**Kick-off: mini sweeping robot toy**

We need a small battery floor sweeper that drives itself, bumps into things and turns away. It vacuums up dry dust and wipes the floor behind it. The customer is a brand that sells online to buyers aged 14 and over, for hard floors in flats and student rooms. Plan for 100,000 a year.

What it must do:
- Fit within 250 mm in plan and 70 mm in height, so that it runs under low furniture.
- Weigh 400 g ready to run.
- Run for 1 hour per charge, drawing no more than 3.6 W.
- Charge from a 5 V USB-A port in under 4 hours, with the lead supplied.
- Travel at 0.15 m/s or more, and free itself from a wall or corner without help.
- Take up dust over at least 50 mm of width and wipe at least 160 mm.
- Hold 20 g of dust, and be emptied without tools.
- Carry 100 N on the middle of the top, from a hand leaning on it.
- Let no finger reach a turning fan.

It travels as a single parcel, so it must survive a 0.8 m drop in its carton with everything fitted. A buyer who opens the box should need one button and no instructions. Most returns in this trade are for robots that stop, jam on hair or arrive rattling. The wiping pad must come off by hand, with a spare in the box, and the battery must be replaceable without soldering.

We assemble in house and mould plastics. Our regular suppliers cover sheet metal, castings, machined and headed parts, springs, rubber, textiles, motors, batteries, circuit boards, printing and packaging.

**Design reasoning**

**What the floor, the hand and the parcel ask**

The robot needs little pull. I estimate 0.17 N of drag on an open floor. The hard cases are a wall, a 100 N hand and a dropped carton. Running power of 3.6 W for an hour needs 3.6 Wh.

I set the body at 225 mm across and the button's top at 59.5 mm. The driven wheels stand at x = +61 and two idle wheels at x = -52. A hand at the centre therefore puts 100 × 52/113 = 46 N on the drive and 27 N on each idle wheel.

**Choosing a layout that can't get lost**

| Question | Chosen | Alternative | Why it loses |
|---|---|---|---|
| Turning away | One motor; both wheels in a turret that swings when blocked | Two driven wheels, bumper and switches | Fits in 250 mm, but adds a 17 g motor, a second gear train and sensors to a tight 400 g |
| Fan position | Behind dust drawer and filter | Dust passes through the fan | Hair and grit would meet an impeller with 1 mm gaps |
| Emptying | Drawer out of the rear | Bin under a lid in the top | The lid would open the dome where the hand leans |
| Battery | One 18650 lithium cell, 4.4 Wh, 38 g | Three AA nickel cells | About 80 g |
| Wiping | Pad floats on two posts | Pad fixed to the floor plate | Thick felt would lift the wheels |

**A turret that steers by being stopped**

The 130-size motor runs at 7,600 rpm. Three spur stages (9:36, 9:36, 9:40) give 71:1, so the upright shaft turns at 107 rpm. A 20:10 bevel pair doubles that at the axle. With 18 mm tyres, π × 0.018 × 214/60 = 0.20 m/s.

Pulling with force F twists the turret with F × 18 mm, because the bevel pair doubles the 9 mm wheel radius. The tyres can resist only with their half track of 12 mm. A blocked turret therefore swings, at any usual tyre grip, until it finds a free way.

On open floor the turret must stay straight. A 4 mm ball, sprung with about 0.43 N, sits in one notch at 7.2 mm radius. That gives 0.43 × 7.2 = 3.1 mN m, and friction on the thrust washer brings it to an estimated 6. Drag twists with 0.17 × 18 = 3.1 mN m.

| Axis | Needs | Has |
|---|---|---|
| Turret | About 6 mN m to leave its notch | 0.5 × 71 × 0.6 = 21 mN m running, 94 stalled |
| Drive axle | 0.17 N × 9 mm = 1.5 mN m | Half the upright shaft's torque, about 10 mN m |
| Fan | About 1 mN m at 9,000 rpm (estimate) | 310-size motor, 1 mN m rated, 3 peak |
| Idle wheels | Free running | 2 mm pins in the floor plate's hoods |

No wire enters the turret, so it can turn endlessly.

**Getting dust from floor to drawer**

A soft lip stands 0.3 mm off the floor behind a slot of 5.2 × 60 mm. Its ramp leads dirt up to the drawer's sill. I estimate 1.8 L/s, which makes 1.8 L/s ÷ 312 mm² = 5.8 m/s in the slot. A flap shuts the drawer's mouth when the fan stops.

The impeller is 56 mm across, with 14 blades. Its inlet guard has 3 mm slots. Air leaves through 24 grille holes of 2.6 mm and 14 floor slots of 2.4 mm width, about 440 mm² in all.

The drawer clicks behind a moulded spring finger. Lifting it 0.8 mm at 7 N/mm takes 5.6 N, for which a 30° flank needs a pull of 5.6 × tan 30° = 3.2 N before friction. With friction there, on the channel's floor and at the inlet gasket, I estimate 10 N to pull the drawer out, some 40 times its empty weight of 0.23 N. A hard drop can exceed that, so the carton must hold the drawer too.

**Carrying the hand past the dome**

A top 1.7 mm thick over this span would sag onto the works. A ring of 22 mm radius hangs under the crown and ends 0.3 mm above the roof of the drawer's channel. After that small sag, the channel's walls carry the load to the floor plate.

At the drive, each wheel takes 23 N, 3.5 mm outside the middle of its seat. The 2 mm axle sees 23 × 3.5/0.785 = 103 MPa, which headed steel carries: drawn C10C wire yields at about 300 MPa. The floor pushes the drive unit up against its four screws, the rear two with 46 × 29/37/2 = 18 N each.

**Materials and tools for 100,000 a year**

| Pieces | Material | Process | What it asks of the shape |
|---|---|---|---|
| Shell, arcs, grille, button | ABS | Injection moulding | 1° draft on the shell's outside; gates on the crown or hidden edges |
| Floor plate, hatch, inlet hood, dust box and lid, fan housing and cover, mop plate, turret cover, idle wheels | ABS | Injection moulding | Draft along the pull; posts cored; slides only in the hood and dust box |
| Lamp lens | PC | Injection moulding | Gate at the hidden collar |
| Impeller, dust flap | PP | Injection moulding | The flap bends to enter its eyes |
| Gear case and lid, gears, drive hubs | Acetal | Injection moulding | No gate on a running face |
| Turret, thrust washer | PA6 | Injection moulding | Room for swelling |
| Tyres | Natural rubber | Moulding | Stretched over a ridge |
| Scraper lip | TPE | Extruded, cut to length | One constant section |
| Axle, upright shaft, idle pins | Steel C10C | Cold heading, knurling | Shoulders of axle and upright shaft upset from 2 mm wire |
| Detent spring | Stainless steel | Coiling | Closed ends |
| Filter, mop pads, inlet gasket | Felt, foam | Die cutting | Flat outlines |
| Board | FR4 | Etching, soldering | One small board |

Motors, cell, switch, sockets, gear pins, ball, screws, hook tape and charging lead are bought.

**Power, wires and one button**

The latching button feeds the controller. Released, it cuts off the controller, and with it the gates of both motor transistors. The controller also stops both motors on a stall lasting a second, under 3.2 V, or with the lead plugged in. While the cell stands above 3.7 V, it must also pulse both motors, so that they never get more than 3.7 V on average; this pulsing isn't in the model yet.

Three looms run from the board to the cell and the two motors, and pegs hold the motor wires away from moving parts. Their plugs are keyed.

**Building it and opening it again**

1. Close the gearbox, turn it over, and add spring, ball, turret, bevel gear, wheel set and cover.
2. Fit idle wheels, mop plate, lip, hood and fan housing to the floor plate.
3. Screw on the drive, fan unit and board. Plug in the motors and set the button on its switch.
4. Plug in the cell through its bay and close the hatch.
5. Lower the trimmed shell and drive six screws from below.
6. Push in the drawer and press on the pad.

The user pulls out the drawer, peels off the pad, and reaches the cell behind one screw.

**Checked against the brief**

| Target | Verdict |
|---|---|
| 250 mm plan, 70 mm high | Met: 226 mm over the drawer's face, 60 mm with the button at the top of its play |
| 400 g | Missed: estimated 457 g |
| 1 h, 3.6 W | Power missed as modelled: unpulsed, a full cell gives the motors at least 0.95 A × 4.2 V = 4.0 W, so the controller needs the pulsing. With it they would be on for 3.7/4.2 = 88% of the time and draw an estimated 0.88 × 0.95 A × 4.2 V = 3.5 W; with only 0.1 W to spare, the draw is to be measured, and the pulses shortened if it is too high. Run time 1.2 Ah/0.95 A = 1.26 h on paper, less at the 3.2 V cut-off; to be tested |
| USB charge under 4 h | 1.2 Ah/0.5 A = 2.4 h plus the final taper; to be tested |
| 0.15 m/s | Met by calculation: 0.20 m/s |
| Frees itself | Expected from the 18 and 12 mm arms; corners to be tested |
| 50 mm suction, 160 mm wiping | Met: 60 and 183 mm |
| 20 g of dust, no tools | Emptying met. 20 g not shown: about 107 × 44.6 × 8.4 mm = 40 ml takes it at an assumed 0.5 g/ml only if packed up to the filter, which leaves the air and the flap no room. Level with the mouth's sill it is 24 ml, or 12 g, so the drawer needs more depth or length; light fluff fills it sooner |
| 100 N on top | Axle holds by calculation; dome, channel roof, floor plate and the drive unit's screws to be tested |
| No finger at the fan | Met with the cell's hatch closed: no opening to it wider than 3 mm |
| 0.8 m carton drop, hair, rattle | To be tested |
| One button, pad and cell replaceable, spare pad | Met |

I accept the second and third of these weak spots. The first stays open until runs on a real floor have settled the detent spring's force; the fourth is for the customer to decide:
- With axle friction and tyre creep the straight-running twist rises to an estimated 4.3 mN m, close to what the notch holds. After a wall the ball may rest on the notch's edge, and the robot then runs in wide left-hand arcs. A stiffer spring would hold it straighter but make it slower to turn away.
- The mop presses with only 0.16 N, so it wipes dust but doesn't scrub.
- The drawer's lid has no seal and leaks a few percent of the air.
- The mass overrun sits mostly in the shell and floor plate, whose stiffness I want for the hand and the parcel. Before release the customer must say whether 457 g will do; if not, these two and the other large mouldings need thinner walls, with ribs where they carry load, to be weighed and then tested under 100 N and in the drop.

The model doesn't have these thinner walls and their ribs yet.

design.py (build123d, millimetres) builds the pieces and their assembly, and ends with product, the parts list, where each made piece names the folder of its shop programs. Its other words: bodies: what moves as one, the first standing still; joins: how the copies of a body hold; joints: a tree, each at 0 in the pose drawn; holds_by: the pair that keeps a setting, or hand, or load; lifted: off the floor for this move; stops: copies that meet at the end of a range; couples: gears, screws, belts and cables; followers: pushed along until they touch; rolls: how it runs on the floor; springs: their two ends; cables: drawn only; order: each copy with the way it comes from, and how far; show: about six seconds of the product at work; comes_out: pulls right out; along: threaded on before the wire is fixed; beside: lies by the product; limbs: a latch, tab or flap that bends as part of its piece; yearly: how many are made in a year; spec: the ratings, loads, sizes and flows of such a product; turn: leaves its place by turning; drives: what moves each axis; tools: tool points with their payload. Part 1 of 2:

FILE: design.py
"""Bump-and-go floor sweeper with a suction fan, a dust drawer and a mop pad. It drives toward +x."""

import functools
import math

from build123d import *


# Mouldings and fits
WALL, THIN = 1.6, 1.2
DRAFT, SKIN_DRAFT, POST_DRAFT = 0.6, 1.0, 2.0
PLAY, SEAM = 0.2, 0.25
SHAFT_D, RUN_BORE, SEAT_BORE = 2.0, 2.2, 2.05
# Bores that are pressed on knurls, whose crests stand 0.15 over the shaft's diameter; the shafts are drawn plain
ABS_BORE, MOTOR_BORE, KNURL_BORE = 1.98, 1.94, 1.91
SMALL_SCREW, LARGE_SCREW = (2.2, 8), (2.6, 10)
SMALL_PILOT, SMALL_CLEAR, LARGE_PILOT, LARGE_CLEAR = 1.7, 2.5, 2.05, 2.9
BOSS_D, PILOT_DEPTH = 5.0, 7.3

# Shell
BODY_R, SKIRT_Z, DOME_Z, DOME_R, SHOULDER_R = 112.5, 4.0, 58.0, 1300.0, 8.0
SIDE_T, TOP_T = 2.2, 1.7
CROWN_R, CROWN_H = 22.0, 1.0
FLUTES, FLUTE_W, FLUTE_DEPTH, FLUTE_Z, SHORT_FLUTE_Z = 36, 11.4, 0.9, 10.0, 39.5
ARC_ANGLES, ARC_R, ARC_W, ARC_SPAN, ARC_T, ARC_SINK = (90, 210, 330), 78.0, 21.0, 79.0, 1.4, 0.6
PEG_ANGLES, PEG_D, PEG_Z = (-32, 0, 32), 3.0, 52.6
BUTTON_Y, BUTTON_D, BUTTON_Z, BUTTON_TRAVEL = 51.0, 16.5, 59.5, 2.0
SEAT_Z, FLANGE_D, BUTTON_FLOAT, BUTTON_LATCH = 53.4, 19.5, 0.5, 1.4  # seats of the button and the lens
FLANGE_Z = SEAT_Z - BUTTON_FLOAT
LAMP_W, LAMP_L, LAMP_Z, PIPE_Z = 3.2, 3.4, 56.6, 46.0
LAMP_Y = ARC_R - ARC_W / 2 - LAMP_L / 2 - 0.1
NECK_W, NECK_Z = 2.6, 58.0  # the button's neck, which reaches to the lamp
GRILLE_W, GRILLE_Z, GRILLE_CORNER, GRILLE_LAP = 77.0, 38.0, 3.0, 2.5
VENT_COLUMNS, OPEN_COLUMNS, VENT_D, VENT_PITCH, VENT_RISE, VENT_Z = 13, 7, 2.6, 5.4, 4.0, 28.5
TOWER_R, TOWER_ANGLES, TOWER_Z = 100.0, (30, 105, 146, 214, 255, 330), 40.0
JACK_HOLE_D, PROP_TIP, PROP_GAP = 6.0, 0.8, 0.3

# Floor plate
PLATE_R, PLATE_Z, RIM_Z = 109.6, SKIRT_Z + WALL, 10.0
LIP_X, LIP_T, LIP_L, LIP_Z, LIP_FLANGE, LIP_SQUEEZE = 18.2, 1.2, 62.0, 0.3, 1.5, 0.25
SLOT_W, SLOT_L = 5.2, 60.0
SLOT_X = LIP_X + (LIP_T + SLOT_W) / 2
HOOD_BOSSES, HOOD_BOSS_Z, HOOD_LEAN = ((LIP_X, -36.2), (LIP_X, 36.2)), 13.0, 24.0
EXHAUSTS, EXHAUST_R, EXHAUST_ANGLES, EXHAUST_PITCH, EXHAUST_SIZE = 7, 101.0, (115, 224), 3.5, (10.0, 2.4)
IDLE_X, IDLE_Y, IDLE_D, IDLE_W, IDLE_HUB, IDLE_PIN = -52.0, 53.0, 24.0, 8.0, 8.8, 20
IDLE_GATE_R, IDLE_GATE_Z = 3.6, IDLE_HUB / 2 - 0.6
IDLE_NOTCH = 2.8  # the pin runs in the hood's walls, clear of the notches in the ribs
BAY_X0, BAY_X1, BAY_Y, BAY_W, BAY_Z, LEDGE = -26.0, 68.0, 66.0, 19.6, 26.4, 1.2
CELL_D, CELL_L, CELL_Z = 18.4, 68.0, 16.8  # 18650 cell with its protection board
CELL_X, POCKET_Z, STOP_RIB = BAY_X1 - 0.5 - CELL_L, 17.5, 3.0
CELL_STOP_X = CELL_X - 0.5
HATCH_SCREW_X, HATCH_EAR_D, HATCH_EAR_Z, TONGUE_W = BAY_X1 + 6, 7.6, 7.6, 7.0
WIRE_D, FORK_GAP, FORK_D, FORK_H = 1.2, 2.8, 2.0, 6.0
PLATE_FORK = (76.0, 36.0)

# Dust drawer
DRAWER_W, DRAWER_Z, DRAWER_R, DRAWER_X = 47.0, 19.5, 113.1, 14.0
LID_Z, SILL_Z, MOUTH_W, FACE_T = DRAWER_Z - THIN, 11.5, 40.0, 2.0
TUNNEL_Y, TRACK_Z, ROOF_Z, DECK_Z, GUIDE_W = 23.8, SKIRT_Z + THIN, 21.0, 22.5, 2.0
GRIP_X, GRIP_W, GRIP_DEPTH, NOSE = -96.0, 38.0, 6.0, 0.8  # finger grip behind the face, and the lead-in of the nose
DETENT_X, DETENT_L, DETENT_W, DETENT_BITE, DETENT_FLANK = 6.0, 14.0, 10.0, 0.8, 30.0
LID_SKIRT_Z, CLIP_X, CLIP_W, CLIP_BARB, CLIP_CREST, EAR_X, EAR_W = DRAWER_Z - 3, -25.0, 6.0, 0.5, 0.8, -12.0, 10.0  # catches and ears of the lid
FLAP_X, FLAP_Z, FLAP_H, FLAP_T, FLAP_PIN = 12.1, 17.2, 6.6, 0.9, 1.4
FILTER_L, FILTER_W, FILTER_T, FILTER_Z, FILTER_PEGS, FILTER_PEG_D = 64.0, 36.0, 1.0, 14.8, ((-23, 0), (23, 0)), 3.0
GASKET_D, GASKET_W, GASKET_T = 39.0, 3.0, 2.0

# Fan
FAN_X, INLET_D, VOLUTE_Z, OUTLET_W, OUTLET_L = -65.0, 32.0, 35.5, 37.2, 38.0
GUARD_RINGS, GUARD_BAR, GUARD_GAP, HOUSING_R, HOUSING_EARS = 3, 1.2, 3.0, 107.0, ((2, -30.5), (2, 30.5))
SCROLL = ((2.25, 31.75), (-3.0, 37.0))  # centre and radius of the narrow and the wide half turn
IMPELLER_D, BLADES, BLADE_T, BLADE_SWEEP, FAN_GAP = 56.0, 14, 1.0, 28.0, 1.0
DISH_Z, DISH_R, DISH_RIM, FAN_HUB_Z = 28.6, 12.5, 20.0, 30.4
FAN_MOTOR_D, FAN_MOTOR_L, FAN_MOTOR_Z, FAN_MOTOR_HOLES, FAN_SHAFT_L = 24.4, 18.4, 32.6, 16.0, 8.0  # 310 motor
FAN_BOSSES = tuple((x, y) for x in (-28, 28) for y in (-36, 36))
COVER_FORK = (20.0, 23.0)

# Drive
TURRET_X, WELL_R, TURRET_R, TURRET_Z, TURRET_Y, TURRET_FOOT = 61.0, 18.2, 17.0, 20.4, 9.45, 4.0
WHEEL_D, WHEEL_W, WHEEL_Y, HUB_D, HUB_L, RIDGE_D = 18.0, 4.0, 12.0, 13.0, 4.6, 14.0
AXLE_Z, AXLE_L, SHOULDER, PINION_SEAT_D = WHEEL_D / 2, 2 * WHEEL_Y + WHEEL_W, (3.2, 0.8), 2.3
COLLAR_D, COLLAR_Z, WASHER_D, WASHER_T = 6.0, 32.0, 9.6, 1.0
TRACK_R, TRACK_W, TRACK_H, BALL_D, BALL_DROP = 7.2, 1.6, 2.0, 4.0, 0.9  # straight-ahead detent
BALL_Z = TURRET_Z + TRACK_H + BALL_D / 2 - BALL_DROP
SPRING_D, SPRING_WIRE, SPRING_COILS, SPRING_FREE = 3.8, 0.3, 14, 11.5
SPRING_Z = BALL_Z + math.sqrt((BALL_D / 2) ** 2 - (SPRING_D / 2 - SPRING_WIRE) ** 2)
HOOK_X, HOOK_W, BARB, BARB_ROOM, BARB_H = 11.0, 5.0, 0.6, 0.3, 1.8
CATCH_Z = TURRET_Z + BARB_ROOM
MODULE, PINION_TEETH, WHEEL_TEETH, OUTPUT_TEETH = 0.5, 9, 36, 40
SHIFT, ADDENDUM, BACKLASH, PRESSURE_ANGLE = 0.38, 0.9, 0.1, 20
FACE, GEAR_STEP, END_FLOAT, BEVEL_FLOAT, GEAR_HUB_D, THRUST_BOSS_D = 2.5, 3.0, 0.3, 0.1, 5.0, 3.5
BEVEL_MODULE, BEVEL_TEETH, BEVEL_PINION_TEETH, BEVEL_SHIFT = 0.7, 20, 10, 0.3
BEVEL_TOE, BEVEL_SEAT, BEVEL_WEB, BEVEL_BACK, BEVEL_R = 4.6, 3.2, 5.8, 7.6, 7.1  # from the cones' apex
BEVEL_HEEL = BEVEL_MODULE * BEVEL_TEETH / 2
GATE_AT, GATE_DIMPLE = (0, 4.2), (2.2, 0.5)
CASE_Z, CASE_TOP, CASE_R, FIRST_GEAR_Z, GEAR_PIN = 33.0, 46.3, 11.5, 35.8, 16
SECOND_X = MODULE * (PINION_TEETH + OUTPUT_TEETH) / 2
FIRST_X = SECOND_X + MODULE * (PINION_TEETH + WHEEL_TEETH) / 2
MOTOR_X = FIRST_X + MODULE * (PINION_TEETH + WHEEL_TEETH) / 2
MOTOR_D, MOTOR_FLATS, MOTOR_L, MOTOR_BOSS, MOTOR_SHAFT = 20.1, 15.1, 25.0, 6.15, 9.4  # 130 motor
CRUSH_D, CRUSH, CRUSH_Z, MOTOR_FLOAT = 1.4, 0.05, 24.0, 0.4
CASE_FEET, CASE_SCREWS = ((-8, -24), (-8, 24), (29, -18), (29, 18)), ((12, -14.4), (12, 14.4))
UPRIGHT_Z, UPRIGHT_L = AXLE_Z + BEVEL_SEAT, 36.0
OUTPUT_Z = FIRST_GEAR_Z + 2 * GEAR_STEP
OUTPUT_HUB = FACE + 1

# Board
BOARD_W, BOARD_L, BOARD_T, BOARD_Y, BOARD_Z = 36.0, 64.0, 1.6, 74.0, 34.0
BOARD_TOP = BOARD_Z + BOARD_T
BOARD_SCREWS, BOARD_PEGS, BOARD_PEG_D = ((13, 47), (-13, 98)), ((-13, 47), (13, 98)), 2.0
SWITCH_SIZE, SWITCH_PINS, PLUNGER, PLUNGER_Z = (9.8, 9.2, 8.5), (5.0, 6.0), 3.0, BOARD_TOP + 15  # C&K PVA1, height H4
JACK_Y, JACK_SIZE, JACK_AXIS, JACK_PINS = 109.2, (5.0, 11.4, 7.0), 4.0, (7.0, 10.5)  # DC barrel socket 3.5 x 1.35
JST_PH, JST_XH = (2.0, 3.9, 4.5, 6.0, 8.0), (2.5, 4.9, 5.75, 7.0, 9.8)  # pitch, length beyond the pins, width, height, and height with the plug
CELL_SOCKET, FAN_SOCKET, DRIVE_SOCKET = (-12.0, BAY_Y), (-13.0, 74.0), (13.0, 74.0)  # the cell's socket hangs under the board, in the bay's pocket

# Pad and charging lead
PAD_R, PAD_DEPTH, PAD_T, WINDOW_W, WINDOW_L, WINDOW_AT = 93.0, 78.0, 1.0, 14.0, 22.0, 34.0
PAD_X = IDLE_X + WINDOW_AT
MOP_INSET, MOP_POSTS, MOP_SLEEVE_Z, MOP_DROP = 2.0, ((-51, -35), (-51, 35)), 12.0, 1.0
PATCHES = tuple((x, s * y) for x, y in ((-27, 14), (-27, 42), (-38, 74), (-81, 24)) for s in (-1, 1))
PATCH_W, PATCH_T, PATCH_SINK = 10.0, 0.8, 0.5
MOP_TOP = PAD_T + THIN + PATCH_SINK
SPARE_PAD_AT, LEAD_AT, BESIDE_TURN, LEAD_D = (157.0, -215.0), (360.0, -220.0), -4.0, 3.0

ADD, CUT, CLIP = Mode.ADD, Mode.SUBTRACT, Mode.INTERSECT
ON_BASE = (Align.CENTER, Align.CENTER, Align.MIN)


def lean(height, draft=DRAFT):
    return abs(height) * math.tan(math.radians(draft))


def polar(r, angle):
    return r * math.cos(math.radians(angle)), r * math.sin(math.radians(angle))


def shifted(places, dx):
    return [(x + dx, y) for x, y in places]


TOWERS = [polar(TOWER_R, a) for a in TOWER_ANGLES]


def posts(places, root, tip, d, draft=DRAFT, mode=ADD):
    """Round bosses or holes along z, d across at the tip and growing toward the root."""
    with Locations(*[Plane((x, y, root), x_dir=(1, 0, 0), z_dir=(0, 0, tip - root)) for x, y in places]):
        if draft:
            Cone(d / 2 + lean(tip - root, draft), d / 2, abs(tip - root), align=ON_BASE, mode=mode)
        else:
            Cylinder(d / 2, abs(tip - root), align=ON_BASE, mode=mode)


def post(root, tip, d, draft=DRAFT, mode=ADD):
    posts([(0, 0)], root, tip, d, draft, mode)


def drafted(outline, root, tip, draft=DRAFT, mode=ADD):
    """Extrudes an outline along z, narrowing from the root to the tip."""
    faces = [Pos(0, 0, root) * (f if (f.normal_at().Z > 0) == (tip > root) else -f) for f in outline.faces()]
    extrude(faces, amount=abs(tip - root), taper=draft, mode=mode)


def oblongs(places, dx, dy, corner=0.0):
    with BuildSketch(mode=Mode.PRIVATE) as outline:
        with Locations(*places):
            RectangleRounded(dx, dy, corner) if corner else Rectangle(dx, dy)
    return outline.sketch


def block(x0, x1, y0, y1, root, tip, draft=DRAFT, mode=ADD):
    drafted(oblongs([((x0 + x1) / 2, (y0 + y1) / 2)], abs(x1 - x0), abs(y1 - y0)), root, tip, draft, mode)


def section(points, plane=Plane.XZ):
    with BuildSketch(plane, mode=Mode.PRIVATE) as outline:
        Polygon(*points, align=None)
    return outline.sketch


def turned(points, mode=ADD):
    """Revolves a profile of (radius, z) points about z."""
    revolve(section(points), Axis.Z, mode=mode)


def bore(z0, z1, d, lead=0.3):
    """A through bore with a lead-in at each end."""
    r = d / 2
    turned([(0, z0), (r + lead, z0), (r, z0 + lead), (r, z1 - lead), (r + lead, z1), (0, z1)], CUT)


def pilots(places, mouth, depth, d, draft=DRAFT):
    """Holes for thread-forming screws or pins, d across half way in, each with a lead-in; depth is negative downward."""
    posts(places, mouth, mouth + depth, d - lean(depth, draft), draft, CUT)
    posts(places, mouth, mouth + math.copysign(0.3, depth), d, 45, CUT)


def fork(at, z, across):
    """Two pegs that hold a pair of wires."""
    posts([(at[0] + dx, at[1] + dy) for dx, dy in (polar(s * (FORK_GAP + FORK_D) / 2, across) for s in (-1, 1))], z, z + FORK_H, FORK_D)


def arch(x, y, length, width, top, radius, along):
    """A drafted hood that stands on the underside's level, its roof rounded along X or Y."""
    half, depth = (length / 2, width) if along == Axis.Y else (width / 2, length)
    plane = Plane((x, y, 0), x_dir=(1, 0, 0), z_dir=(0, -1, 0)) if along == Axis.Y else Plane((x, y, 0), x_dir=(0, 1, 0), z_dir=(1, 0, 0))
    with BuildPart(mode=Mode.PRIVATE) as hood:
        with BuildSketch(plane) as profile:
            Polygon((-half, SKIRT_Z), (half, SKIRT_Z), (half - lean(top - SKIRT_Z), top), (lean(top - SKIRT_Z) - half, top), align=None)
            fillet(profile.vertices().group_by(Axis.Y)[-1], radius)
        extrude(amount=depth, both=True)
        drafted(oblongs([(x, y)], *((2 * length, width) if along == Axis.Y else (length, 2 * width))), SKIRT_Z, top + 1, DRAFT, CLIP)
    return hood.part


# ---------------------------------------------------------------- shell and its trim

@functools.cache
def puck(side=0.0, top=0.0):
    """The body's outer form, or the room that lies so far inside its wall and its top."""
    r, ball = BODY_R - side, DOME_R - top
    with BuildPart(mode=Mode.PRIVATE) as form:
        with BuildSketch(Plane.XZ) as profile:
            Polygon((0, SKIRT_Z), (r, SKIRT_Z), (r - lean(60, SKIN_DRAFT), SKIRT_Z + 60), (0, SKIRT_Z + 60), align=None)
            with Locations((0, DOME_Z - DOME_R)):
                Circle(ball, mode=CLIP)
            fillet(profile.vertices().filter_by(lambda v: v.X > 1 and v.Y > 2 * SKIRT_Z), SHOULDER_R - side)
        revolve(axis=Axis.Z)
    return form.part


@functools.cache
def drum(inset):
    """The cone of the side wall, so far inside its face."""
    with BuildPart(mode=Mode.PRIVATE) as cone:
        post(0, 60, 2 * (BODY_R - inset - lean(60 - SKIRT_Z, SKIN_DRAFT)), SKIN_DRAFT)
    return cone.part


def arc_outline(grow=0.0, angles=(0,)):
    with BuildSketch(mode=Mode.PRIVATE) as outline:
        for a in angles:
            SlotArc(Edge.make_circle(ARC_R, start_angle=a - ARC_SPAN / 2, end_angle=a + ARC_SPAN / 2), ARC_W + 2 * grow)
    return outline.sketch


def arc_layer(grow, upper, lower, angles=(0,)):
    """The arcs' outline between two depths under the dome."""
    with BuildPart(mode=Mode.PRIVATE) as layer:
        drafted(arc_outline(grow, angles), DOME_Z - 10, DOME_Z + 2, 0)
        add(puck(0, upper), mode=CLIP)
        add(puck(0, lower), mode=CUT)
    return layer.part


def grille_outline(grow=0.0, foot=0.0):
    """The grille's outline, extruded through the rear wall."""
    half, top = GRILLE_W / 2 + grow, GRILLE_Z + grow
    with BuildPart(mode=Mode.PRIVATE) as prism:
        with BuildSketch(Plane.YZ.offset(-90)) as outline:
            Polygon((-half - lean(top - foot), foot), (half + lean(top - foot), foot), (half, top), (-half, top), align=None)
            fillet(outline.vertices().group_by(Axis.Y)[-1], GRILLE_CORNER + grow)
        extrude(amount=-60)
    return prism.part


def flute(foot):
    half, top = FLUTE_W / 2, DOME_Z - 4
    with BuildPart(mode=Mode.PRIVATE) as cutter:
        with BuildSketch(Plane.YZ.offset(BODY_R - 5)):
            Polygon((-half - lean(foot - FLUTE_Z), foot), (half + lean(foot - FLUTE_Z), foot), (half + lean(top - FLUTE_Z), top), (-half - lean(top - FLUTE_Z), top), align=None)
        extrude(amount=7)
        add(drum(FLUTE_DEPTH), mode=CUT)
    return cutter.part


def jack_hole(reach=6.0):
    with BuildPart(mode=Mode.PRIVATE) as hole:
        with BuildSketch(Plane.XZ.offset(-JACK_Y + 1)):
            with Locations((0, BOARD_TOP + JACK_AXIS)):
                Circle(JACK_HOLE_D / 2)
        extrude(amount=-reach)
    return hole.part


def make_shell():
    pitch = 360 / FLUTES
    crown_z = DOME_Z - CROWN_R**2 / (2 * DOME_R)
    crown_ball = (CROWN_R**2 + CROWN_H**2) / (2 * CROWN_H)
    with BuildPart(mode=Mode.PRIVATE) as inside:
        add(arc_layer(1.5, TOP_T / 2, TOP_T + ARC_SINK, ARC_ANGLES))
        posts([(0, BUTTON_Y)], SEAT_Z, DOME_Z, FLANGE_D + 0.6, 0)
        block(-4, 4, BUTTON_Y, LAMP_Y + 3, SEAT_Z, DOME_Z, 0)
        posts(TOWERS, DOME_Z, TOWER_Z, BOSS_D + 0.4)
        for a in TOWER_ANGLES:
            drafted(Rot(0, 0, a) * oblongs([(TOWER_R + 6.3, 0)], 9, 1.2), DOME_Z - 4, TOWER_Z + 3.5)
        # Ring under the crown's edge, which props the dome on the drawer's tunnel
        foot, flare = DECK_Z + PROP_GAP, lean(DOME_Z - DECK_Z - PROP_GAP)
        turned([(CROWN_R - PROP_TIP / 2, foot), (CROWN_R + PROP_TIP / 2, foot), (CROWN_R + PROP_TIP / 2 + flare, DOME_Z), (CROWN_R - PROP_TIP / 2 - flare, DOME_Z)])
        add(puck(SIDE_T / 2, TOP_T / 4), mode=CLIP)
    with BuildPart() as shell:
        add(puck())
        # Low crown in the middle
        with BuildSketch(Plane.XZ):
            with Locations((0, crown_z + CROWN_H - crown_ball)):
                Circle(crown_ball)
            with Locations((0, DOME_Z - 1)):
                Rectangle(CROWN_R + 3, 5, align=(Align.MIN, Align.MIN), mode=CLIP)
        revolve(axis=Axis.Z)
        add(puck(SIDE_T, TOP_T), mode=CUT)
        # Flutes, the four over the grille short
        with PolarLocations(0, FLUTES - 4, 180 + 2.5 * pitch, 360 - 4 * pitch):
            add(flute(FLUTE_Z), mode=CUT)
        with PolarLocations(0, 4, 180 - 1.5 * pitch, 4 * pitch):
            add(flute(SHORT_FLUTE_Z), mode=CUT)
        add(inside.part)
        # Beds of the arcs, and openings
        add(arc_layer(SEAM, -1, ARC_SINK, ARC_ANGLES), mode=CUT)
        posts([polar(ARC_R, a + b) for a in ARC_ANGLES for b in PEG_ANGLES], PEG_Z - 1, DOME_Z, PEG_D + 2 * PLAY, 0, CUT)
        posts([(0, BUTTON_Y)], DOME_Z + 1, SEAT_Z - 1, BUTTON_D + 2 * SEAM, DRAFT, CUT)
        drafted(oblongs([(0, LAMP_Y + 0.1)], LAMP_W + 0.3, LAMP_L + 0.5), DOME_Z, SEAT_Z - 1, DRAFT, CUT)
        block(-NECK_W / 2 - SEAM, NECK_W / 2 + SEAM, BUTTON_Y, LAMP_Y, DOME_Z, SEAT_Z - 1, DRAFT, CUT)
        add(grille_outline(SEAM), mode=CUT)
        add(jack_hole(), mode=CUT)
        pilots(TOWERS, TOWER_Z, 12, LARGE_PILOT)
    return shell.part


def make_arc():
    with BuildPart() as arc:
        add(arc_layer(0, ARC_SINK - ARC_T, ARC_SINK))
        fillet(arc.faces().filter_by(GeomType.SPHERE).sort_by(Axis.Z)[-1].edges(), 0.5)
        pegs = [polar(ARC_R, a) for a in PEG_ANGLES]
        posts(pegs, DOME_Z - 2.5, PEG_Z + 0.4, PEG_D, 0)
        posts(pegs, PEG_Z + 0.4, PEG_Z, PEG_D - 0.8, 45)
    return arc.part


def make_grille():
    notch = DRAWER_W / 2 + 0.3
    with BuildPart(mode=Mode.PRIVATE) as flange:
        add(grille_outline(GRILLE_LAP, PLATE_Z + PLAY))
        add(grille_outline(-1), mode=CUT)
        add(drum(SIDE_T), mode=CLIP)
        add(drum(SIDE_T + THIN), mode=CUT)
    vents = [(column, (column * VENT_PITCH, VENT_Z + (row - (rows - 1) / 2) * VENT_RISE))
             for column in range(-(VENT_COLUMNS // 2), VENT_COLUMNS // 2 + 1) for rows in [4 - column % 2] for row in range(rows)]
    with BuildPart(mode=Mode.PRIVATE) as dimples:
        with BuildSketch(Plane.YZ.offset(-BODY_R)):
            with Locations(*[at for column, at in vents if abs(column) > OPEN_COLUMNS // 2]):
                Circle(VENT_D / 2)
        extrude(amount=10)
        add(drum(0.9), mode=CUT)
    with BuildPart() as grille:
        add(grille_outline(0, SKIRT_Z))
        add(drum(0), mode=CLIP)
        add(drum(SIDE_T), mode=CUT)
        add(flange.part)
        add(dimples.part, mode=CUT)
        with BuildSketch(Plane.YZ.offset(-BODY_R - 1)):
            with Locations(*[at for column, at in vents if abs(column) <= OPEN_COLUMNS // 2]):
                Circle(VENT_D / 2)
            Rectangle(2 * notch, DRAWER_Z + 0.3, align=(Align.CENTER, Align.MIN))
        extrude(amount=10, mode=CUT)
    return grille.part


def make_button():
    foot, stem, socket_w = FLANGE_Z - THIN, PLUNGER_Z - 4, PLUNGER + 0.8
    with BuildPart() as button:
        post(FLANGE_Z, BUTTON_Z, BUTTON_D - 0.2, SKIN_DRAFT)
        fillet(button.edges().sort_by(Axis.Z)[-1], 1.2)
        with BuildPart() as neck:
            drafted(oblongs([(0, (LAMP_Y - LAMP_L / 2 - 0.3 - BUTTON_Y) / 2)], NECK_W, LAMP_Y - LAMP_L / 2 - 0.3 - BUTTON_Y, 0.9), foot, NECK_Z)
            fillet(neck.edges().group_by(Axis.Z)[-1], 0.6)
        # Flange that the shell traps, and a stem that sits loosely on the switch's plunger
        post(foot, FLANGE_Z, FLANGE_D, 0)
        post(foot, BUTTON_Z - WALL, BUTTON_D - 3, SKIN_DRAFT, CUT)
        drafted(oblongs([(0, 0)], socket_w + 2.6, socket_w + 2.6, 1), BUTTON_Z - WALL, stem)
        drafted(oblongs([(0, 0)], socket_w, socket_w), stem, PLUNGER_Z, DRAFT, CUT)
        drafted(oblongs([(0, 0)], socket_w + 0.6, socket_w + 0.6), stem, stem + 0.4, 45, CUT)
        # Slots core the stem out beside the rib that bears on the plunger
        drafted(oblongs([(s * 1.15, 0) for s in (-1, 1)], 1.35, 3.65), PLUNGER_Z, BUTTON_Z - WALL, DRAFT, CUT)
    return button.part


def make_lamp_lens():
    with BuildPart() as lens:
        drafted(oblongs([(0, 0)], LAMP_W, LAMP_L), SEAT_Z, LAMP_Z)
        # Collar and light pipe
        drafted(oblongs([(0, 0.35)], 7, LAMP_L + 0.7), SEAT_Z - THIN, SEAT_Z, 0)
        post(SEAT_Z - THIN, PIPE_Z, 2.6)
    return lens.part


# ---------------------------------------------------------------- floor plate and what it carries

def volute(grow=0.0, x=0.0):
    """The fan's spiral of two half turns and its outlet toward -x, about a fan at x."""
    with BuildSketch(mode=Mode.PRIVATE) as outline:
        with BuildLine():
            half = OUTLET_W / 2 + grow
            ends = [(x + c - math.sqrt((r + grow) ** 2 - half**2), s * half) for (c, r), s in zip(SCROLL, (-1, 1))]
            (c0, r0), (c1, r1) = SCROLL
            ThreePointArc(ends[0], (x + c0, -r0 - grow), (x + c0 + r0 + grow, 0))
            ThreePointArc((x + c1 + r1 + grow, 0), (x + c1, r1 + grow), ends[1])
            Polyline(ends[1], (x - 55, half), (x - 55, -half), ends[0])
        make_face()
        fillet(outline.vertices().filter_by(lambda v: x - 50 < v.X < x - 15), 3 - grow)
    return outline.sketch


def vee(top, tip):
    """The detent's nose or its notch. Its flanks are flat enough not to lock: the drawer comes out with about 10 N."""
    rise = DETENT_BITE + 0.2
    half = 0.25 + lean(rise, 90 - DETENT_FLANK)
    side = [(0.25, tip), (half, tip + rise), (half + lean(top - tip - rise, POST_DRAFT), top)]
    return section([(DETENT_X + x, z) for x, z in side] + [(DETENT_X - x, z) for x, z in side[::-1]])


def hatch_outline(grow=0.0):
    with BuildSketch(mode=Mode.PRIVATE) as outline:
        with Locations(((BAY_X0 + BAY_X1) / 2, BAY_Y)):
            RectangleRounded(BAY_X1 - BAY_X0 + 2 * (LEDGE - PLAY + grow), BAY_W + 2 * (LEDGE - PLAY + grow), 1 + grow)
        with Locations((HATCH_SCREW_X - 4, BAY_Y)):
            SlotCenterToCenter(8, HATCH_EAR_D + 2 * grow)
    return outline.sketch


TALL_POSTS = ((shifted(CASE_FEET, TURRET_X), CASE_Z), (shifted(FAN_BOSSES, FAN_X), VOLUTE_Z), (BOARD_SCREWS + BOARD_PEGS, BOARD_Z), (HOUSING_EARS, ROOF_Z))
WHEEL_WELL = (IDLE_D + 3, IDLE_HUB + 0.8, IDLE_D + 1.5)


@functools.cache
def underside_rooms():
    """All that is hollowed into the floor plate from below."""
    length, width, top = WHEEL_WELL
    with BuildPart(mode=Mode.PRIVATE) as rooms:
        # Turret well, and the guides of the mop plate
        posts(MOP_POSTS, SKIRT_Z, MOP_SLEEVE_Z, BOSS_D + 0.6)
        posts(MOP_POSTS, SKIRT_Z, SKIRT_Z + 0.4, BOSS_D + 0.6, 45)
        posts([(TURRET_X, 0)], SKIRT_Z, TURRET_Z, 2 * (WELL_R - lean(TURRET_Z - SKIRT_Z)))
        # Wheel wells with the upper seats of the pins
        for y in (-IDLE_Y, IDLE_Y):
            add(arch(IDLE_X, y, length, width, top, 11, Axis.Y))
            with BuildSketch(Plane.XZ.offset(-y)):
                with Locations((IDLE_X, IDLE_D / 2 - 0.1)):
                    Circle(RUN_BORE / 2)
                    Polygon((-1.25, SKIRT_Z - IDLE_D / 2 + 0.1), (1.25, SKIRT_Z - IDLE_D / 2 + 0.1), (RUN_BORE / 2, 0), (-RUN_BORE / 2, 0), align=None)
            extrude(amount=width / 2 + 1.5, both=True)
        # Cell bay with the two ribs that stop the cell, and the hatch's bed
        add(arch((BAY_X0 + BAY_X1) / 2, BAY_Y, BAY_X1 - BAY_X0, BAY_W, BAY_Z, 8.5, Axis.X))
        for s in (-1, 1):
            block(CELL_STOP_X - 1.5, CELL_STOP_X, BAY_Y + s * (BAY_W / 2 - STOP_RIB), BAY_Y + s * BAY_W, BAY_Z + 1, CELL_Z - 4, DRAFT, CUT)
        drafted(hatch_outline(PLAY), SKIRT_Z, PLATE_Z, 0)
        posts([(HATCH_SCREW_X, BAY_Y)], SKIRT_Z, HATCH_EAR_Z, HATCH_EAR_D, 0)
        # Screw towers and cores of the posts
        posts(TOWERS, SKIRT_Z, TOWER_Z - WALL, 5.8)
        for places, z in TALL_POSTS:
            posts(places, SKIRT_Z, z - PILOT_DEPTH - THIN, 2.8, POST_DRAFT)
        posts(BOARD_PEGS, SKIRT_Z, BOARD_Z - WALL, 2.5, POST_DRAFT)
    return rooms.part


def make_floor_plate():
    length, width, top = WHEEL_WELL
    bay_x, bay_l = (BAY_X0 + BAY_X1) / 2, BAY_X1 - BAY_X0
    with BuildPart() as plate:
        # Plate with a rim, which stops short of the grille
        post(SKIRT_Z, RIM_Z, 2 * PLATE_R + 2, 0)
        post(RIM_Z, PLATE_Z, 2 * (PLATE_R - WALL), DRAFT, CUT)
        block(-120, -90, -GRILLE_W / 2 - 5, GRILLE_W / 2 + 5, RIM_Z, PLATE_Z, DRAFT, CUT)
        # Channel in which the drawer slides, on an unbroken floor
        block(-120, DRAWER_X - 0.1, -TUNNEL_Y - WALL, TUNNEL_Y + WALL, SKIRT_Z, ROOF_Z)
        block(-130, DRAWER_X + 0.3, -TUNNEL_Y, TUNNEL_Y, ROOF_Z, TRACK_Z, DRAFT, CUT)
        drafted(oblongs([(GRIP_X - 14, 0)], 30, GRIP_W, 3), SKIRT_Z, TRACK_Z, 0, CUT)
        mouth = -math.sqrt(PLATE_R**2 - (GRIP_W / 2) ** 2)
        extrude(section([(mouth - 1, TRACK_Z), (mouth - 1, TRACK_Z - 0.7), (mouth + 1, TRACK_Z - 0.7), (mouth + 5, TRACK_Z)]), amount=TUNNEL_Y - 0.2, both=True, mode=CUT)
        add(drum(BODY_R - PLATE_R), mode=CLIP)
        # Turret well, and a ring that keeps the drive motor from sinking
        posts([(TURRET_X, 0)], PLATE_Z, TURRET_Z, 2 * (WELL_R + THIN))
        posts([(TURRET_X + MOTOR_X, 0)], PLATE_Z, CASE_Z - MOTOR_L - MOTOR_FLOAT, 13.2, 0)
        posts([(TURRET_X + MOTOR_X, 0)], PLATE_Z - 0.4, CASE_Z - MOTOR_L, 10.6, 0, CUT)
        # Wheel hoods, and the ribs that keep the pins from dropping
        for y in (-IDLE_Y, IDLE_Y):
            add(arch(IDLE_X, y, length + 2.8, width + 2.8, top + 1.4, 12.4, Axis.Y))
            drafted(oblongs([(IDLE_X, y + s * (IDLE_PIN / 2 - 1.2)) for s in (-1, 1)], 6, 1.3), PLATE_Z, IDLE_D / 2 + 0.5)
            for s in (-1, 1):
                with BuildSketch(Plane.XZ.offset(-y - s * (IDLE_PIN / 2 - 1.2))):
                    with Locations((IDLE_X, IDLE_D / 2 + 1)):
                        SlotCenterToCenter(2, IDLE_NOTCH, rotation=90)
                extrude(amount=1, both=True, mode=CUT)
        # Cell bay
        add(arch(bay_x, BAY_Y, bay_l + 2.8, BAY_W + 2.8, BAY_Z + 1.4, 9.9, Axis.X))
        drafted(hatch_outline(PLAY + 1.4), PLATE_Z, PLATE_Z + 1.4, 0)
        posts([(HATCH_SCREW_X, BAY_Y)], PLATE_Z, HATCH_EAR_Z + 1.4, HATCH_EAR_D + 3.1)
        posts([(HATCH_SCREW_X, BAY_Y)], HATCH_EAR_Z, HATCH_EAR_Z + PILOT_DEPTH + THIN, BOSS_D)
        # Towers and posts
        posts(TOWERS, PLATE_Z, TOWER_Z + 2, 8.4)
        for places, z in TALL_POSTS:
            posts(places, PLATE_Z, z, BOSS_D, POST_DRAFT)
        posts(BOARD_PEGS, BOARD_Z, BOARD_TOP + 0.5, BOARD_PEG_D - 0.2, 2)
        posts(HOOD_BOSSES, PLATE_Z, HOOD_BOSS_Z, BOSS_D)
        posts(MOP_POSTS, PLATE_Z, MOP_SLEEVE_Z, BOSS_D + 0.6 + 2 * THIN)
        fork(PLATE_FORK, PLATE_Z, 90)
        add(underside_rooms(), mode=CUT)
        # Exhaust slots beside the pad, suction slot and slit for the lip
        with BuildSketch(Plane.XY.offset(SKIRT_Z)):
            for first in EXHAUST_ANGLES:
                with PolarLocations(EXHAUST_R, EXHAUSTS, first, EXHAUSTS * EXHAUST_PITCH):
                    SlotOverall(*EXHAUST_SIZE)
        extrude(amount=WALL, mode=CUT)
        drafted(oblongs([(SLOT_X - 0.5, 0)], SLOT_W + 1, SLOT_L, 1), SKIRT_Z, PLATE_Z, 0, CUT)
        drafted(oblongs([(LIP_X, 0)], LIP_T + 0.4, LIP_L + 0.4), SKIRT_Z, PLATE_Z, 0, CUT)
        # Open pocket in which two fingers reach the cell's plug, and the way for the hatch's tongue
        block(BAY_X0 - 5, CELL_STOP_X - 2.5, BAY_Y - BAY_W / 2 - 3, BAY_Y + BAY_W / 2 + 3, BAY_Z + 2, POCKET_Z, DRAFT, CUT)
        block(BAY_X0 - 5, BAY_X0 + 1, BAY_Y - TONGUE_W / 2 - 1.2, BAY_Y + TONGUE_W / 2 + 1.2, BAY_Z + 2, PLATE_Z, DRAFT, CUT)
        # Screw holes
        posts(TOWERS, TOWER_Z + 2, TOWER_Z, BOSS_D + 0.7, 6, CUT)
        posts(TOWERS, TOWER_Z - WALL, TOWER_Z, LARGE_CLEAR, 0, CUT)
        for places, z in TALL_POSTS:
            pilots([p for p in places if p not in BOARD_PEGS], z, -PILOT_DEPTH, SMALL_PILOT)
        pilots(HOOD_BOSSES, HOOD_BOSS_Z, PLATE_Z - HOOD_BOSS_Z, SMALL_PILOT)
        pilots([(HATCH_SCREW_X, BAY_Y)], HATCH_EAR_Z, PILOT_DEPTH, SMALL_PILOT)
    return plate.part


def make_cell_hatch():
    end = BAY_X0 - LEDGE + PLAY
    with BuildPart() as hatch:
        drafted(hatch_outline(), SKIRT_Z, PLATE_Z, 0)
        # Cradle ribs
        drafted(oblongs([(CELL_X + 5, BAY_Y), (CELL_X + CELL_L - 5, BAY_Y)], THIN, 12), PLATE_Z, CELL_Z - CELL_D / 2 + 1, 0)
        with Locations(Plane.YZ.offset(CELL_X + CELL_L / 2)):
            with Locations((BAY_Y, CELL_Z)):
                Cylinder(CELL_D / 2, CELL_L, mode=CUT)
        # Tongue, and the sunk seat of the screw
        tongue = [(end, PLATE_Z), (end + 1.8, PLATE_Z), (end + 1.8, PLATE_Z + 1.4), (end - 2.5, PLATE_Z + 1.4), (end - 2.5, PLATE_Z + 0.5), (end - 1.5, PLATE_Z + 0.1), (end, PLATE_Z + 0.1)]
        extrude(section(tongue, Plane.XZ.offset(-BAY_Y)), amount=TONGUE_W / 2, both=True)
        ear = [(HATCH_SCREW_X, BAY_Y)]
        posts(ear, PLATE_Z, HATCH_EAR_Z, HATCH_EAR_D - 0.6, 2)
        posts(ear, SKIRT_Z, HATCH_EAR_Z - 1.4, 4.8, 2, CUT)
        posts(ear, SKIRT_Z, HATCH_EAR_Z, SMALL_CLEAR, 0, CUT)
    return hatch.part


def hood_form(wall):
    """The inlet hood's outside, or with a wall its room: a duct that leans back over the lip and narrows to the drawer's mouth."""
    top, half, foot = LID_Z + WALL, LIP_L / 2 + 2, PLATE_Z - 5
    front = [SLOT_X + SLOT_W / 2 + 2 + math.copysign(lean(z - PLATE_Z, HOOD_LEAN), PLATE_Z - z) for z in (foot, top)]
    flank = [(half + lean(5), foot), (half - lean(SILL_Z + 1 - PLATE_Z), SILL_Z + 1), (MOUTH_W / 2 + 2, top)]
    with BuildPart(mode=Mode.PRIVATE) as form:
        with BuildSketch(Plane.XZ) as profile:
            Polygon((DRAWER_X - lean(5), foot), (front[0], foot), (front[1], top), (DRAWER_X + lean(top - PLATE_Z), top), align=None)
            offset(amount=-wall, kind=Kind.INTERSECTION)
            fillet(profile.vertices().group_by(Axis.Y)[-1].sort_by(Axis.X)[-1], 4 - wall)
        extrude(amount=LIP_L, both=True)
        with BuildSketch(Plane.YZ):
            Polygon(*flank, *[(-y, z) for y, z in flank[::-1]], align=None)
            offset(amount=-wall, kind=Kind.INTERSECTION)
        extrude(amount=2 * SLOT_X, mode=CLIP)
        split(bisect_by=Plane.XY.offset(PLATE_Z))
    return form.part


def hood_window(reach=1.0):
    with BuildPart(mode=Mode.PRIVATE) as window:
        block(DRAWER_X - reach, DRAWER_X + 3, -MOUTH_W / 2, MOUTH_W / 2, SILL_Z, LID_Z, 0)
    return window.part


def make_inlet_hood():
    with BuildPart() as hood:
        add(hood_form(0))
        posts(HOOD_BOSSES, PLATE_Z, HOOD_BOSS_Z + WALL, BOSS_D + 3)
        add(hood_form(WALL), mode=CUT)
        add(hood_window(), mode=CUT)
        # The rear wall stands on the lip's flange and clamps it
        block(DRAWER_X - 1, DRAWER_X + 3, -LIP_L / 2 - PLAY, LIP_L / 2 + PLAY, PLATE_Z, PLATE_Z + LIP_FLANGE - LIP_SQUEEZE, 0, CUT)
        posts(HOOD_BOSSES, PLATE_Z, HOOD_BOSS_Z, BOSS_D + 0.5, DRAFT, CUT)
        posts(HOOD_BOSSES, HOOD_BOSS_Z, HOOD_BOSS_Z + WALL, SMALL_CLEAR, 0, CUT)
    return hood.part


def lip_profile():
    """Flange, blade, and the ramp that leads the dirt from the floor up to the drawer's sill."""
    back, wall, top = DRAWER_X + 0.3, DRAWER_X + WALL + 0.15, PLATE_Z + LIP_FLANGE
    return [(back, top), (back, PLATE_Z), (LIP_X - LIP_T / 2, PLATE_Z), (LIP_X - 0.4, LIP_Z), (LIP_X + 0.4, LIP_Z), (LIP_X + LIP_T / 2, PLATE_Z + 0.3), (wall + 0.6, SILL_Z), (wall, SILL_Z), (wall, top)]


def make_scraper_lip():
    with BuildPart() as lip:
        extrude(section(lip_profile()), amount=LIP_L / 2, both=True)
    return lip.part


def make_idle_wheel():
    r, half = IDLE_D / 2, IDLE_W / 2
    with BuildPart() as wheel:
        with BuildSketch(Plane.XZ):
            with BuildLine():
                ThreePointArc((r - 1, -half), (r, 0), (r - 1, half))
                side = [(r - 1, half), (r - 2.2, half), (r - 2.4, WALL / 2), (2.7, WALL / 2), (2.4, IDLE_HUB / 2), (0, IDLE_HUB / 2)]
                Polyline(*side, *[(x, -z) for x, z in side[::-1]])
            make_face()
        revolve(axis=Axis.Z)
        bore(-IDLE_HUB / 2, IDLE_HUB / 2, ABS_BORE)
        # Pad beside the hub that takes the gate, whose stub then stays under the hub's running face
        block(IDLE_GATE_R - 1.6, IDLE_GATE_R + 0.8, -WALL / 2, WALL / 2, WALL / 2, IDLE_GATE_Z)
    return wheel.part


# ---------------------------------------------------------------- dust drawer

def drawer_outline(wall=0.0, rear=0.0, side=0.0, front=DRAWER_X + 0.14):
    with BuildSketch(mode=Mode.PRIVATE) as outline:
        with Locations((front - wall, 0)):
            RectangleRounded(150, DRAWER_W - 2 * (wall + side), 1.8 - wall, align=(Align.MAX, Align.CENTER))
        Circle(DRAWER_R - rear, mode=CLIP)
    return outline.sketch


def drawer_mouth(reach=1.0):
    with BuildPart(mode=Mode.PRIVATE) as notch:
        block(DRAWER_X - 3, DRAWER_X + reach, -MOUTH_W / 2, MOUTH_W / 2, DRAWER_Z, SILL_Z)
    return notch.part


def clip_window(s, reach=1.0):
    """The window in the box's side that a barb of the lid catches in."""
    with BuildPart(mode=Mode.PRIVATE) as window:
        block(CLIP_X - CLIP_W / 2 - 0.4, CLIP_X + CLIP_W / 2 + 0.4, s * (DRAWER_W / 2 - THIN - 0.1), s * (DRAWER_W / 2 + reach), LID_SKIRT_Z - PLAY, LID_SKIRT_Z + 1.5, 0)
    return window.part


def ear_notch(s, reach=1.0):
    """The notch in the box's rim in which a fingernail gets under an ear of the lid."""
    with BuildPart(mode=Mode.PRIVATE) as notch:
        block(EAR_X - EAR_W / 2 - PLAY, EAR_X + EAR_W / 2 + PLAY, s * (DRAWER_W / 2 - 2), s * (DRAWER_W / 2 + reach), DRAWER_Z, LID_SKIRT_Z + 0.5)
    return notch.part


def flap_eye(s, reach=1.0):
    with BuildPart(mode=Mode.PRIVATE) as eye:
        with BuildSketch(Plane.XZ.offset(-s * (DRAWER_W / 2 - 2))):
            with Locations((FLAP_X, FLAP_Z)):
                Circle((FLAP_PIN + 0.25) / 2)
        extrude(amount=-s * (2 + reach))
    return eye.part


def grip_room(grow=0.0):
    """The hollow under the drawer's rear end, in which a finger hooks behind the face."""
    with BuildPart(mode=Mode.PRIVATE) as room:
        drafted(drawer_outline(THIN + 0.15 - grow, FACE_T + 0.15 - grow, front=GRIP_X + THIN + 0.15), TRACK_Z, TRACK_Z + GRIP_DEPTH + grow)
    return room.part


def make_dust_box():
    half = DRAWER_W / 2
    with BuildPart() as box:
        drafted(drawer_outline(), DRAWER_Z, SKIRT_Z)
        # Only the face reaches down to the skirt; the rest slides on the floor plate
        post(SKIRT_Z, TRACK_Z, 2 * (DRAWER_R - FACE_T - 0.15), 0, CUT)
        extrude(section([(DRAWER_X - 2 * NOSE, TRACK_Z), (DRAWER_X + 0.2, TRACK_Z), (DRAWER_X + 0.2, TRACK_Z + NOSE + 0.1)]), amount=half, both=True, mode=CUT)
        # Room for the dust, stepped over the finger grip
        with BuildPart(mode=CUT):
            drafted(drawer_outline(THIN, FACE_T), DRAWER_Z, TRACK_Z + THIN)
            block(-DRAWER_R - 5, GRIP_X + THIN, -DRAWER_W, DRAWER_W, TRACK_Z, TRACK_Z + GRIP_DEPTH + THIN, DRAFT, CUT)
        add(grip_room(), mode=CUT)
        for s in (-1, 1):
            add([clip_window(s), ear_notch(s), flap_eye(s)], mode=CUT)
        add(drawer_mouth(), mode=CUT)
        # Ribs that seat the lid
        drafted(oblongs([(x, s * (half - 1.6)) for x in (-88, -45, 0) for s in (-1, 1)], 1.2, 2), TRACK_Z + THIN / 2, LID_SKIRT_Z)
    return box.part


def make_dust_flap():
    """Hangs across the drawer's mouth. The air swings it in; it falls shut when the fan stops. It is bowed to get its pins into their eyes."""
    with BuildPart() as flap:
        with BuildSketch(Plane.XY.offset(-FLAP_T / 2)):
            Rectangle(FLAP_H, DRAWER_W - 2 * THIN - 0.7, align=(Align.MIN, Align.CENTER))
        extrude(amount=FLAP_T)
        with BuildSketch(Plane.XZ):
            Circle(FLAP_PIN / 2)
        extrude(amount=DRAWER_W / 2 - 0.3, both=True)
    return flap.part


def make_dust_lid():
    seat, side = FILTER_Z + FILTER_T, DRAWER_W / 2 - THIN - 0.15
    middle = [(FAN_X, 0)]
    with BuildPart() as lid:
        drafted(drawer_outline(THIN + 0.15, FACE_T + 0.25), LID_SKIRT_Z, DRAWER_Z, 0)
        drafted(drawer_outline(THIN + 0.15, FACE_T + 1.4, 1.1), LID_SKIRT_Z, LID_Z, 0, CUT)
        block(FLAP_X - FLAP_H - 2, DRAWER_X + 1, -DRAWER_W, DRAWER_W, LID_SKIRT_Z, LID_Z, 0, CUT)
        block(DRAWER_X - 3, DRAWER_X + 0.1, -MOUTH_W / 2 + PLAY, MOUTH_W / 2 - PLAY, LID_Z, DRAWER_Z, 0)
        block(DRAWER_X - 1, DRAWER_X + 0.1, -MOUTH_W / 2 + PLAY, MOUTH_W / 2 - PLAY, LID_Z, LID_Z - 0.6, 0)
        # Two barbs, their backs ramped so that they let go, and two ears by which the lid is lifted off
        barb = [(side, 0), (side + CLIP_BARB + 0.1, CLIP_CREST - 0.1), (side + CLIP_BARB + 0.1, CLIP_CREST + 0.1), (side, 1.5)]
        for s in (-1, 1):
            extrude(section([(s * y, LID_SKIRT_Z + z) for y, z in barb], Plane.YZ.offset(CLIP_X)), amount=CLIP_W / 2, both=True)
        drafted(oblongs([(EAR_X, 0)], EAR_W, DRAWER_W - 0.2), LID_Z, DRAWER_Z, 0)
        # Lead-in under the gasket and the spring finger, and the notch that the finger clicks into
        extrude(section([(DRAWER_X - 2 * NOSE, DRAWER_Z), (DRAWER_X + 0.1, DRAWER_Z - NOSE), (DRAWER_X + 0.1, DRAWER_Z)]), amount=MOUTH_W / 2, both=True, mode=CUT)
        drafted(oblongs([(DETENT_X, 0)], 4, DETENT_W + 2), LID_Z - DETENT_BITE, LID_Z, 0)
        extrude(vee(ROOF_Z, DRAWER_Z - DETENT_BITE - 0.1), amount=DETENT_W / 2, both=True, mode=CUT)
        # Frame of the filter, with a room above it that leads to the fan; the air draws the filter up against ledge and ribs
        drafted(oblongs(middle, FILTER_L + 2.1, FILTER_W + 2.1, 4), LID_Z, FILTER_Z)
        drafted(oblongs(middle, FILTER_L, FILTER_W, 3), FILTER_Z, seat, 0, CUT)
        drafted(oblongs(middle, FILTER_L - 2, FILTER_W - 2, 2), seat, LID_Z, DRAFT, CUT)
        posts(middle, LID_Z, DRAWER_Z, INLET_D - 1, 0, CUT)
        posts(middle, DRAWER_Z, DRAWER_Z - 0.5, INLET_D - 1, 45, CUT)
        drafted(oblongs([(FAN_X, y) for y in (-6, 6)], FILTER_L - 1, 1), DRAWER_Z, seat)
        posts(shifted(FILTER_PEGS, FAN_X), LID_Z, FILTER_Z - 0.5, FILTER_PEG_D + 0.2)
    return lid.part


def make_filter():
    with BuildPart() as sheet:
        with BuildSketch():
            RectangleRounded(FILTER_L + 0.4, FILTER_W + 0.4, 3)
            with Locations(*FILTER_PEGS):
                Circle(FILTER_PEG_D / 2, mode=CUT)
        extrude(amount=FILTER_T)
    return sheet.part


def make_inlet_gasket():
    """Soft open-cell polyurethane, 4 kPa at the quarter by which it is squeezed: it presses on the lid with 1.4 N."""
    with BuildPart() as ring:
        with BuildSketch():
            Circle(GASKET_D / 2)
            Circle(GASKET_D / 2 - GASKET_W, mode=CUT)
        extrude(amount=GASKET_T)
    return ring.part


# ---------------------------------------------------------------- fan

BLADE_Z, BACK_Z = DECK_Z + FAN_GAP, VOLUTE_Z - FAN_GAP


def make_fan_housing():
    """Roof of the drawer's channel, with the fan's spiral on it."""
    with BuildPart() as housing:
        drafted(volute(1.7, FAN_X), ROOF_Z, VOLUTE_Z)
        drafted(volute(0.15, FAN_X), VOLUTE_Z, DECK_Z, DRAFT, CUT)
        # The outlet stops short of the grille, so that air also passes through the shell to the exhaust slots
        block(-130, FAN_X - OUTLET_L, -OUTLET_W, OUTLET_W, VOLUTE_Z, ROOF_Z, DRAFT, CUT)
        with BuildSketch(Plane.XY.offset(ROOF_Z)):
            with Locations((DRAWER_X - 0.1, 0)):
                Rectangle(130, 2 * (TUNNEL_Y + WALL), align=(Align.MAX, Align.CENTER))
            with Locations((HOUSING_EARS[1][0], 0)):
                SlotCenterToCenter(2 * HOUSING_EARS[1][1], BOSS_D + 2.6, rotation=90)
            Circle(HOUSING_R, mode=CLIP)
        extrude(amount=DECK_Z - ROOF_Z)
        # Two guides, ramped at the mouth, that keep the drawer down and locate the housing between the channel's walls
        guide = [(3.5 - HOUSING_R, ROOF_Z), (7.5 - HOUSING_R, DRAWER_Z + 0.3), (DRAWER_X - 0.1, DRAWER_Z + 0.3), (DRAWER_X - 0.1, ROOF_Z)]
        for s in (-1, 1):
            extrude(section(guide, Plane.XZ.offset(s * (TUNNEL_Y - PLAY - GUIDE_W / 2))), amount=GUIDE_W / 2, both=True)
        # Cups that sit on the two front posts; the fan cover holds the rear down
        posts(HOUSING_EARS, ROOF_Z, ROOF_Z - 1.2, BOSS_D + 2.4, 2)
        posts(HOUSING_EARS, ROOF_Z - 1.2, ROOF_Z, BOSS_D + 0.15, 6, CUT)
        posts(HOUSING_EARS, ROOF_Z, DECK_Z, SMALL_CLEAR, 0, CUT)
        # Spring finger that clicks into the drawer's lid
        with BuildSketch(Plane.XY.offset(ROOF_Z)):
            with Locations((DETENT_X - DETENT_L, 0)):
                Rectangle(DETENT_L + 4, DETENT_W + 3, align=(Align.MIN, Align.CENTER))
                Rectangle(DETENT_L + 2.5, DETENT_W, align=(Align.MIN, Align.CENTER), mode=CUT)
        extrude(amount=DECK_Z - ROOF_Z, mode=CUT)
        extrude(vee(ROOF_Z, DRAWER_Z - DETENT_BITE), amount=DETENT_W / 2 - 1, both=True)
        # Inlet, with a guard whose slots no finger passes
        with BuildSketch(Plane.XY.offset(ROOF_Z)):
            with Locations((FAN_X, 0)):
                for ring in range(GUARD_RINGS):
                    r = INLET_D / 2 - ring * (GUARD_GAP + GUARD_BAR)
                    Circle(r)
                    Circle(r - GUARD_GAP, mode=CUT)
                for angle in (0, 60, 120):
                    Rectangle(INLET_D + 2, GUARD_BAR, rotation=angle, mode=CUT)
        extrude(amount=DECK_Z - ROOF_Z, mode=CUT)
    return housing.part

def make_impeller():
    r0, r1 = INLET_D / 2, IMPELLER_D / 2 - 0.8
    back = [(0, DISH_Z), (DISH_R, DISH_Z), (DISH_RIM, BACK_Z), (IMPELLER_D / 2, BACK_Z)]
    with BuildPart() as impeller:
        with BuildSketch(mode=Mode.PRIVATE) as blades:
            with PolarLocations(0, BLADES):
                SlotArc(Edge.make_three_point_arc(polar(r0, 0), polar((r0 + r1) / 2, -0.4 * BLADE_SWEEP), polar(r1, -BLADE_SWEEP)), BLADE_T + 0.3)
        drafted(blades.sketch, BACK_Z - 0.5, BLADE_Z, SKIN_DRAFT)
        turned(back[:3] + [(0, BACK_Z)], CUT)
        turned(back + [(IMPELLER_D / 2, BACK_Z - THIN), (DISH_RIM + 0.4, BACK_Z - THIN), (DISH_R + 0.4, DISH_Z - THIN), (0, DISH_Z - THIN)])
        post(DISH_Z, BLADE_Z, GEAR_HUB_D, 2)
        post(DISH_Z, FAN_HUB_Z, GEAR_HUB_D, 2)
        pilots([(0, 0)], FAN_HUB_Z, FAN_MOTOR_Z - FAN_SHAFT_L - FAN_HUB_Z, MOTOR_BORE, 0)
    return impeller.part


def make_fan_cover():
    top, floor = VOLUTE_Z + WALL, FAN_MOTOR_Z - WALL
    with BuildPart() as cover:
        with BuildSketch(Plane.XY.offset(VOLUTE_Z)):
            add(volute(1.7))
            for x, y in FAN_BOSSES[:2]:
                SlotCenterToCenter(2 * math.hypot(x, y), BOSS_D + 2, rotation=math.degrees(math.atan2(y, x)))
            with Locations((-OUTLET_L, 0)):
                Rectangle(30, 2 * OUTLET_W, align=(Align.MAX, Align.CENTER), mode=CUT)
        extrude(amount=WALL)
        # Lip that locates it in the spiral wall
        with BuildSketch(Plane.XY.offset(VOLUTE_Z)):
            add(volute(0))
            add(volute(-1), mode=CUT)
            with Locations((-15, 0)):
                Rectangle(50, 90, align=(Align.MAX, Align.CENTER), mode=CUT)
        extrude(amount=-0.8)
        # Pocket of the motor
        post(VOLUTE_Z, floor, FAN_MOTOR_D + 3.2, 2)
        post(top, FAN_MOTOR_Z, FAN_MOTOR_D + 0.3, 2, CUT)
        post(floor, FAN_MOTOR_Z, 6.4, 0, CUT)
        posts([(0, s * FAN_MOTOR_HOLES / 2) for s in (-1, 1)], floor, FAN_MOTOR_Z, 2.3, 0, CUT)
        posts(FAN_BOSSES, VOLUTE_Z, top, SMALL_CLEAR, 0, CUT)
        fork(COVER_FORK, top, 0)
    return cover.part


# ---------------------------------------------------------------- gears

def toothed(teeth, root, flank):
    """A gear's outline from one flank's (radius, half angle) points; a tooth points along +x."""
    pitch, (start, foot), (tip, land) = 360 / teeth, flank[0], flank[-1]
    with BuildLine(mode=Mode.PRIVATE) as tooth:
        for s in (-1, 1):
            Spline(*[polar(r, s * a) for r, a in flank])
            if start > root:
                Line(polar(root, s * foot), polar(start, s * foot))
        Line(polar(tip, -land), polar(tip, land))
        Line(polar(root, foot), polar(root, pitch - foot))
    with BuildSketch(mode=Mode.PRIVATE) as outline:
        make_face([Rot(0, 0, k * pitch) * edge for k in range(teeth) for edge in tooth.edges()])
    return outline.sketch


@functools.cache
def spur(teeth, shift):
    alpha, r = math.radians(PRESSURE_ANGLE), MODULE * teeth / 2
    base, root, tip = r * math.cos(alpha), r + MODULE * (shift - 1.25), r + MODULE * (shift + ADDENDUM)
    involute = lambda at: math.tan(a := math.acos(min(base / at, 1))) - a
    half = (MODULE * (math.pi / 2 + 2 * shift * math.tan(alpha)) - BACKLASH / 2) / (2 * r) + involute(r)
    start = max(base, root)
    radii = [start + (tip - start) * (k / 4) ** 1.5 for k in range(5)]
    return toothed(teeth, root, [(at, math.degrees(half - involute(at))) for at in radii])


def make_motor_pinion():
    with BuildPart() as pinion:
        drafted(spur(PINION_TEETH, SHIFT), 0, FACE + 1.5, 0)
        bore(0, FACE + 1.5, MOTOR_BORE, 0.2)
    return pinion.part


def make_cluster_gear():
    with BuildPart() as gear:
        drafted(spur(WHEEL_TEETH, -SHIFT), 0, FACE, 0)
        drafted(spur(PINION_TEETH, SHIFT), FACE, 2 * GEAR_STEP, 0)
        post(0, -END_FLOAT, THRUST_BOSS_D, 0)
        bore(-END_FLOAT, 2 * GEAR_STEP, RUN_BORE - 0.05, 0.2)
        # Dimple in the web that takes the gate's stub
        posts([GATE_AT], 0, GATE_DIMPLE[1], GATE_DIMPLE[0], 20, CUT)
    return gear.part


def make_output_gear():
    """Its hub stands on the shaft's shoulder, and ends well under the lid."""
    with BuildPart() as gear:
        drafted(spur(OUTPUT_TEETH, -SHIFT), 0, FACE, 0)
        post(0, -GEAR_STEP, GEAR_HUB_D, 2)
        post(FACE, OUTPUT_HUB, GEAR_HUB_D, 2)
        bore(-GEAR_STEP, OUTPUT_HUB, KNURL_BORE)
    return gear.part


def bevel_teeth(teeth, mate, shift, ends):
    """Spherical involute teeth between two heights over the apex."""
    cone, length, alpha = math.atan2(teeth, mate), BEVEL_MODULE * math.hypot(teeth, mate) / 2, math.radians(PRESSURE_ANGLE)
    base = math.asin(math.sin(cone) * math.cos(alpha))
    root, tip = (cone + math.atan((shift + depth) * BEVEL_MODULE / length) for depth in (-1.25, ADDENDUM))
    involute = lambda g: math.acos(min(math.cos(g) / math.cos(base), 1)) / math.sin(base) - math.acos(min(math.tan(base) / math.tan(g), 1))
    half = (math.pi / 2 + 2 * shift * math.tan(alpha) - BACKLASH / (2 * BEVEL_MODULE)) / teeth + involute(cone)
    angles = [base + (tip - base) * (k / 4) ** 1.5 for k in range(5)]
    loft([Pos(0, 0, z) * toothed(teeth, z * math.tan(root), [(z * math.tan(g), math.degrees(half - involute(g))) for g in angles]).face() for z in ends], ruled=True)


def make_bevel_gear():
    """The large bevel gear on the upright shaft, its apex at the origin. It is pressed on until it is flush with the shaft's end."""
    with BuildPart() as gear:
        bevel_teeth(BEVEL_TEETH, BEVEL_PINION_TEETH, -BEVEL_SHIFT, (BEVEL_SEAT / 2, BEVEL_WEB))
        post(0, BEVEL_WEB, 2 * BEVEL_R, DRAFT, CLIP)
        post(0, BEVEL_SEAT, 2 * BEVEL_TOE, 2, CUT)
        post(BEVEL_WEB, BEVEL_BACK, GEAR_HUB_D, 2)
        bore(BEVEL_SEAT, BEVEL_BACK, KNURL_BORE)
    return gear.part


def make_bevel_pinion():
    """The small bevel gear on the axle, its apex at the origin. Its bore passes over the wheel's knurl, and its toe stops on the axle's shoulder."""
    with BuildPart() as pinion:
        bevel_teeth(BEVEL_PINION_TEETH, BEVEL_TEETH, BEVEL_SHIFT, (BEVEL_TOE, BEVEL_HEEL))
        post(BEVEL_HEEL, BEVEL_BACK, GEAR_HUB_D, 2)
        bore(BEVEL_TOE, BEVEL_BACK, KNURL_BORE + PINION_SEAT_D - SHAFT_D, 0.2)
    return pinion.part


# ---------------------------------------------------------------- gearbox and turret

def case_outline(grow):
    with BuildSketch(mode=Mode.PRIVATE) as outline:
        with Locations((13.5, 0)):
            SlotCenterToCenter(27, 2 * (CASE_R + grow))
    return outline.sketch
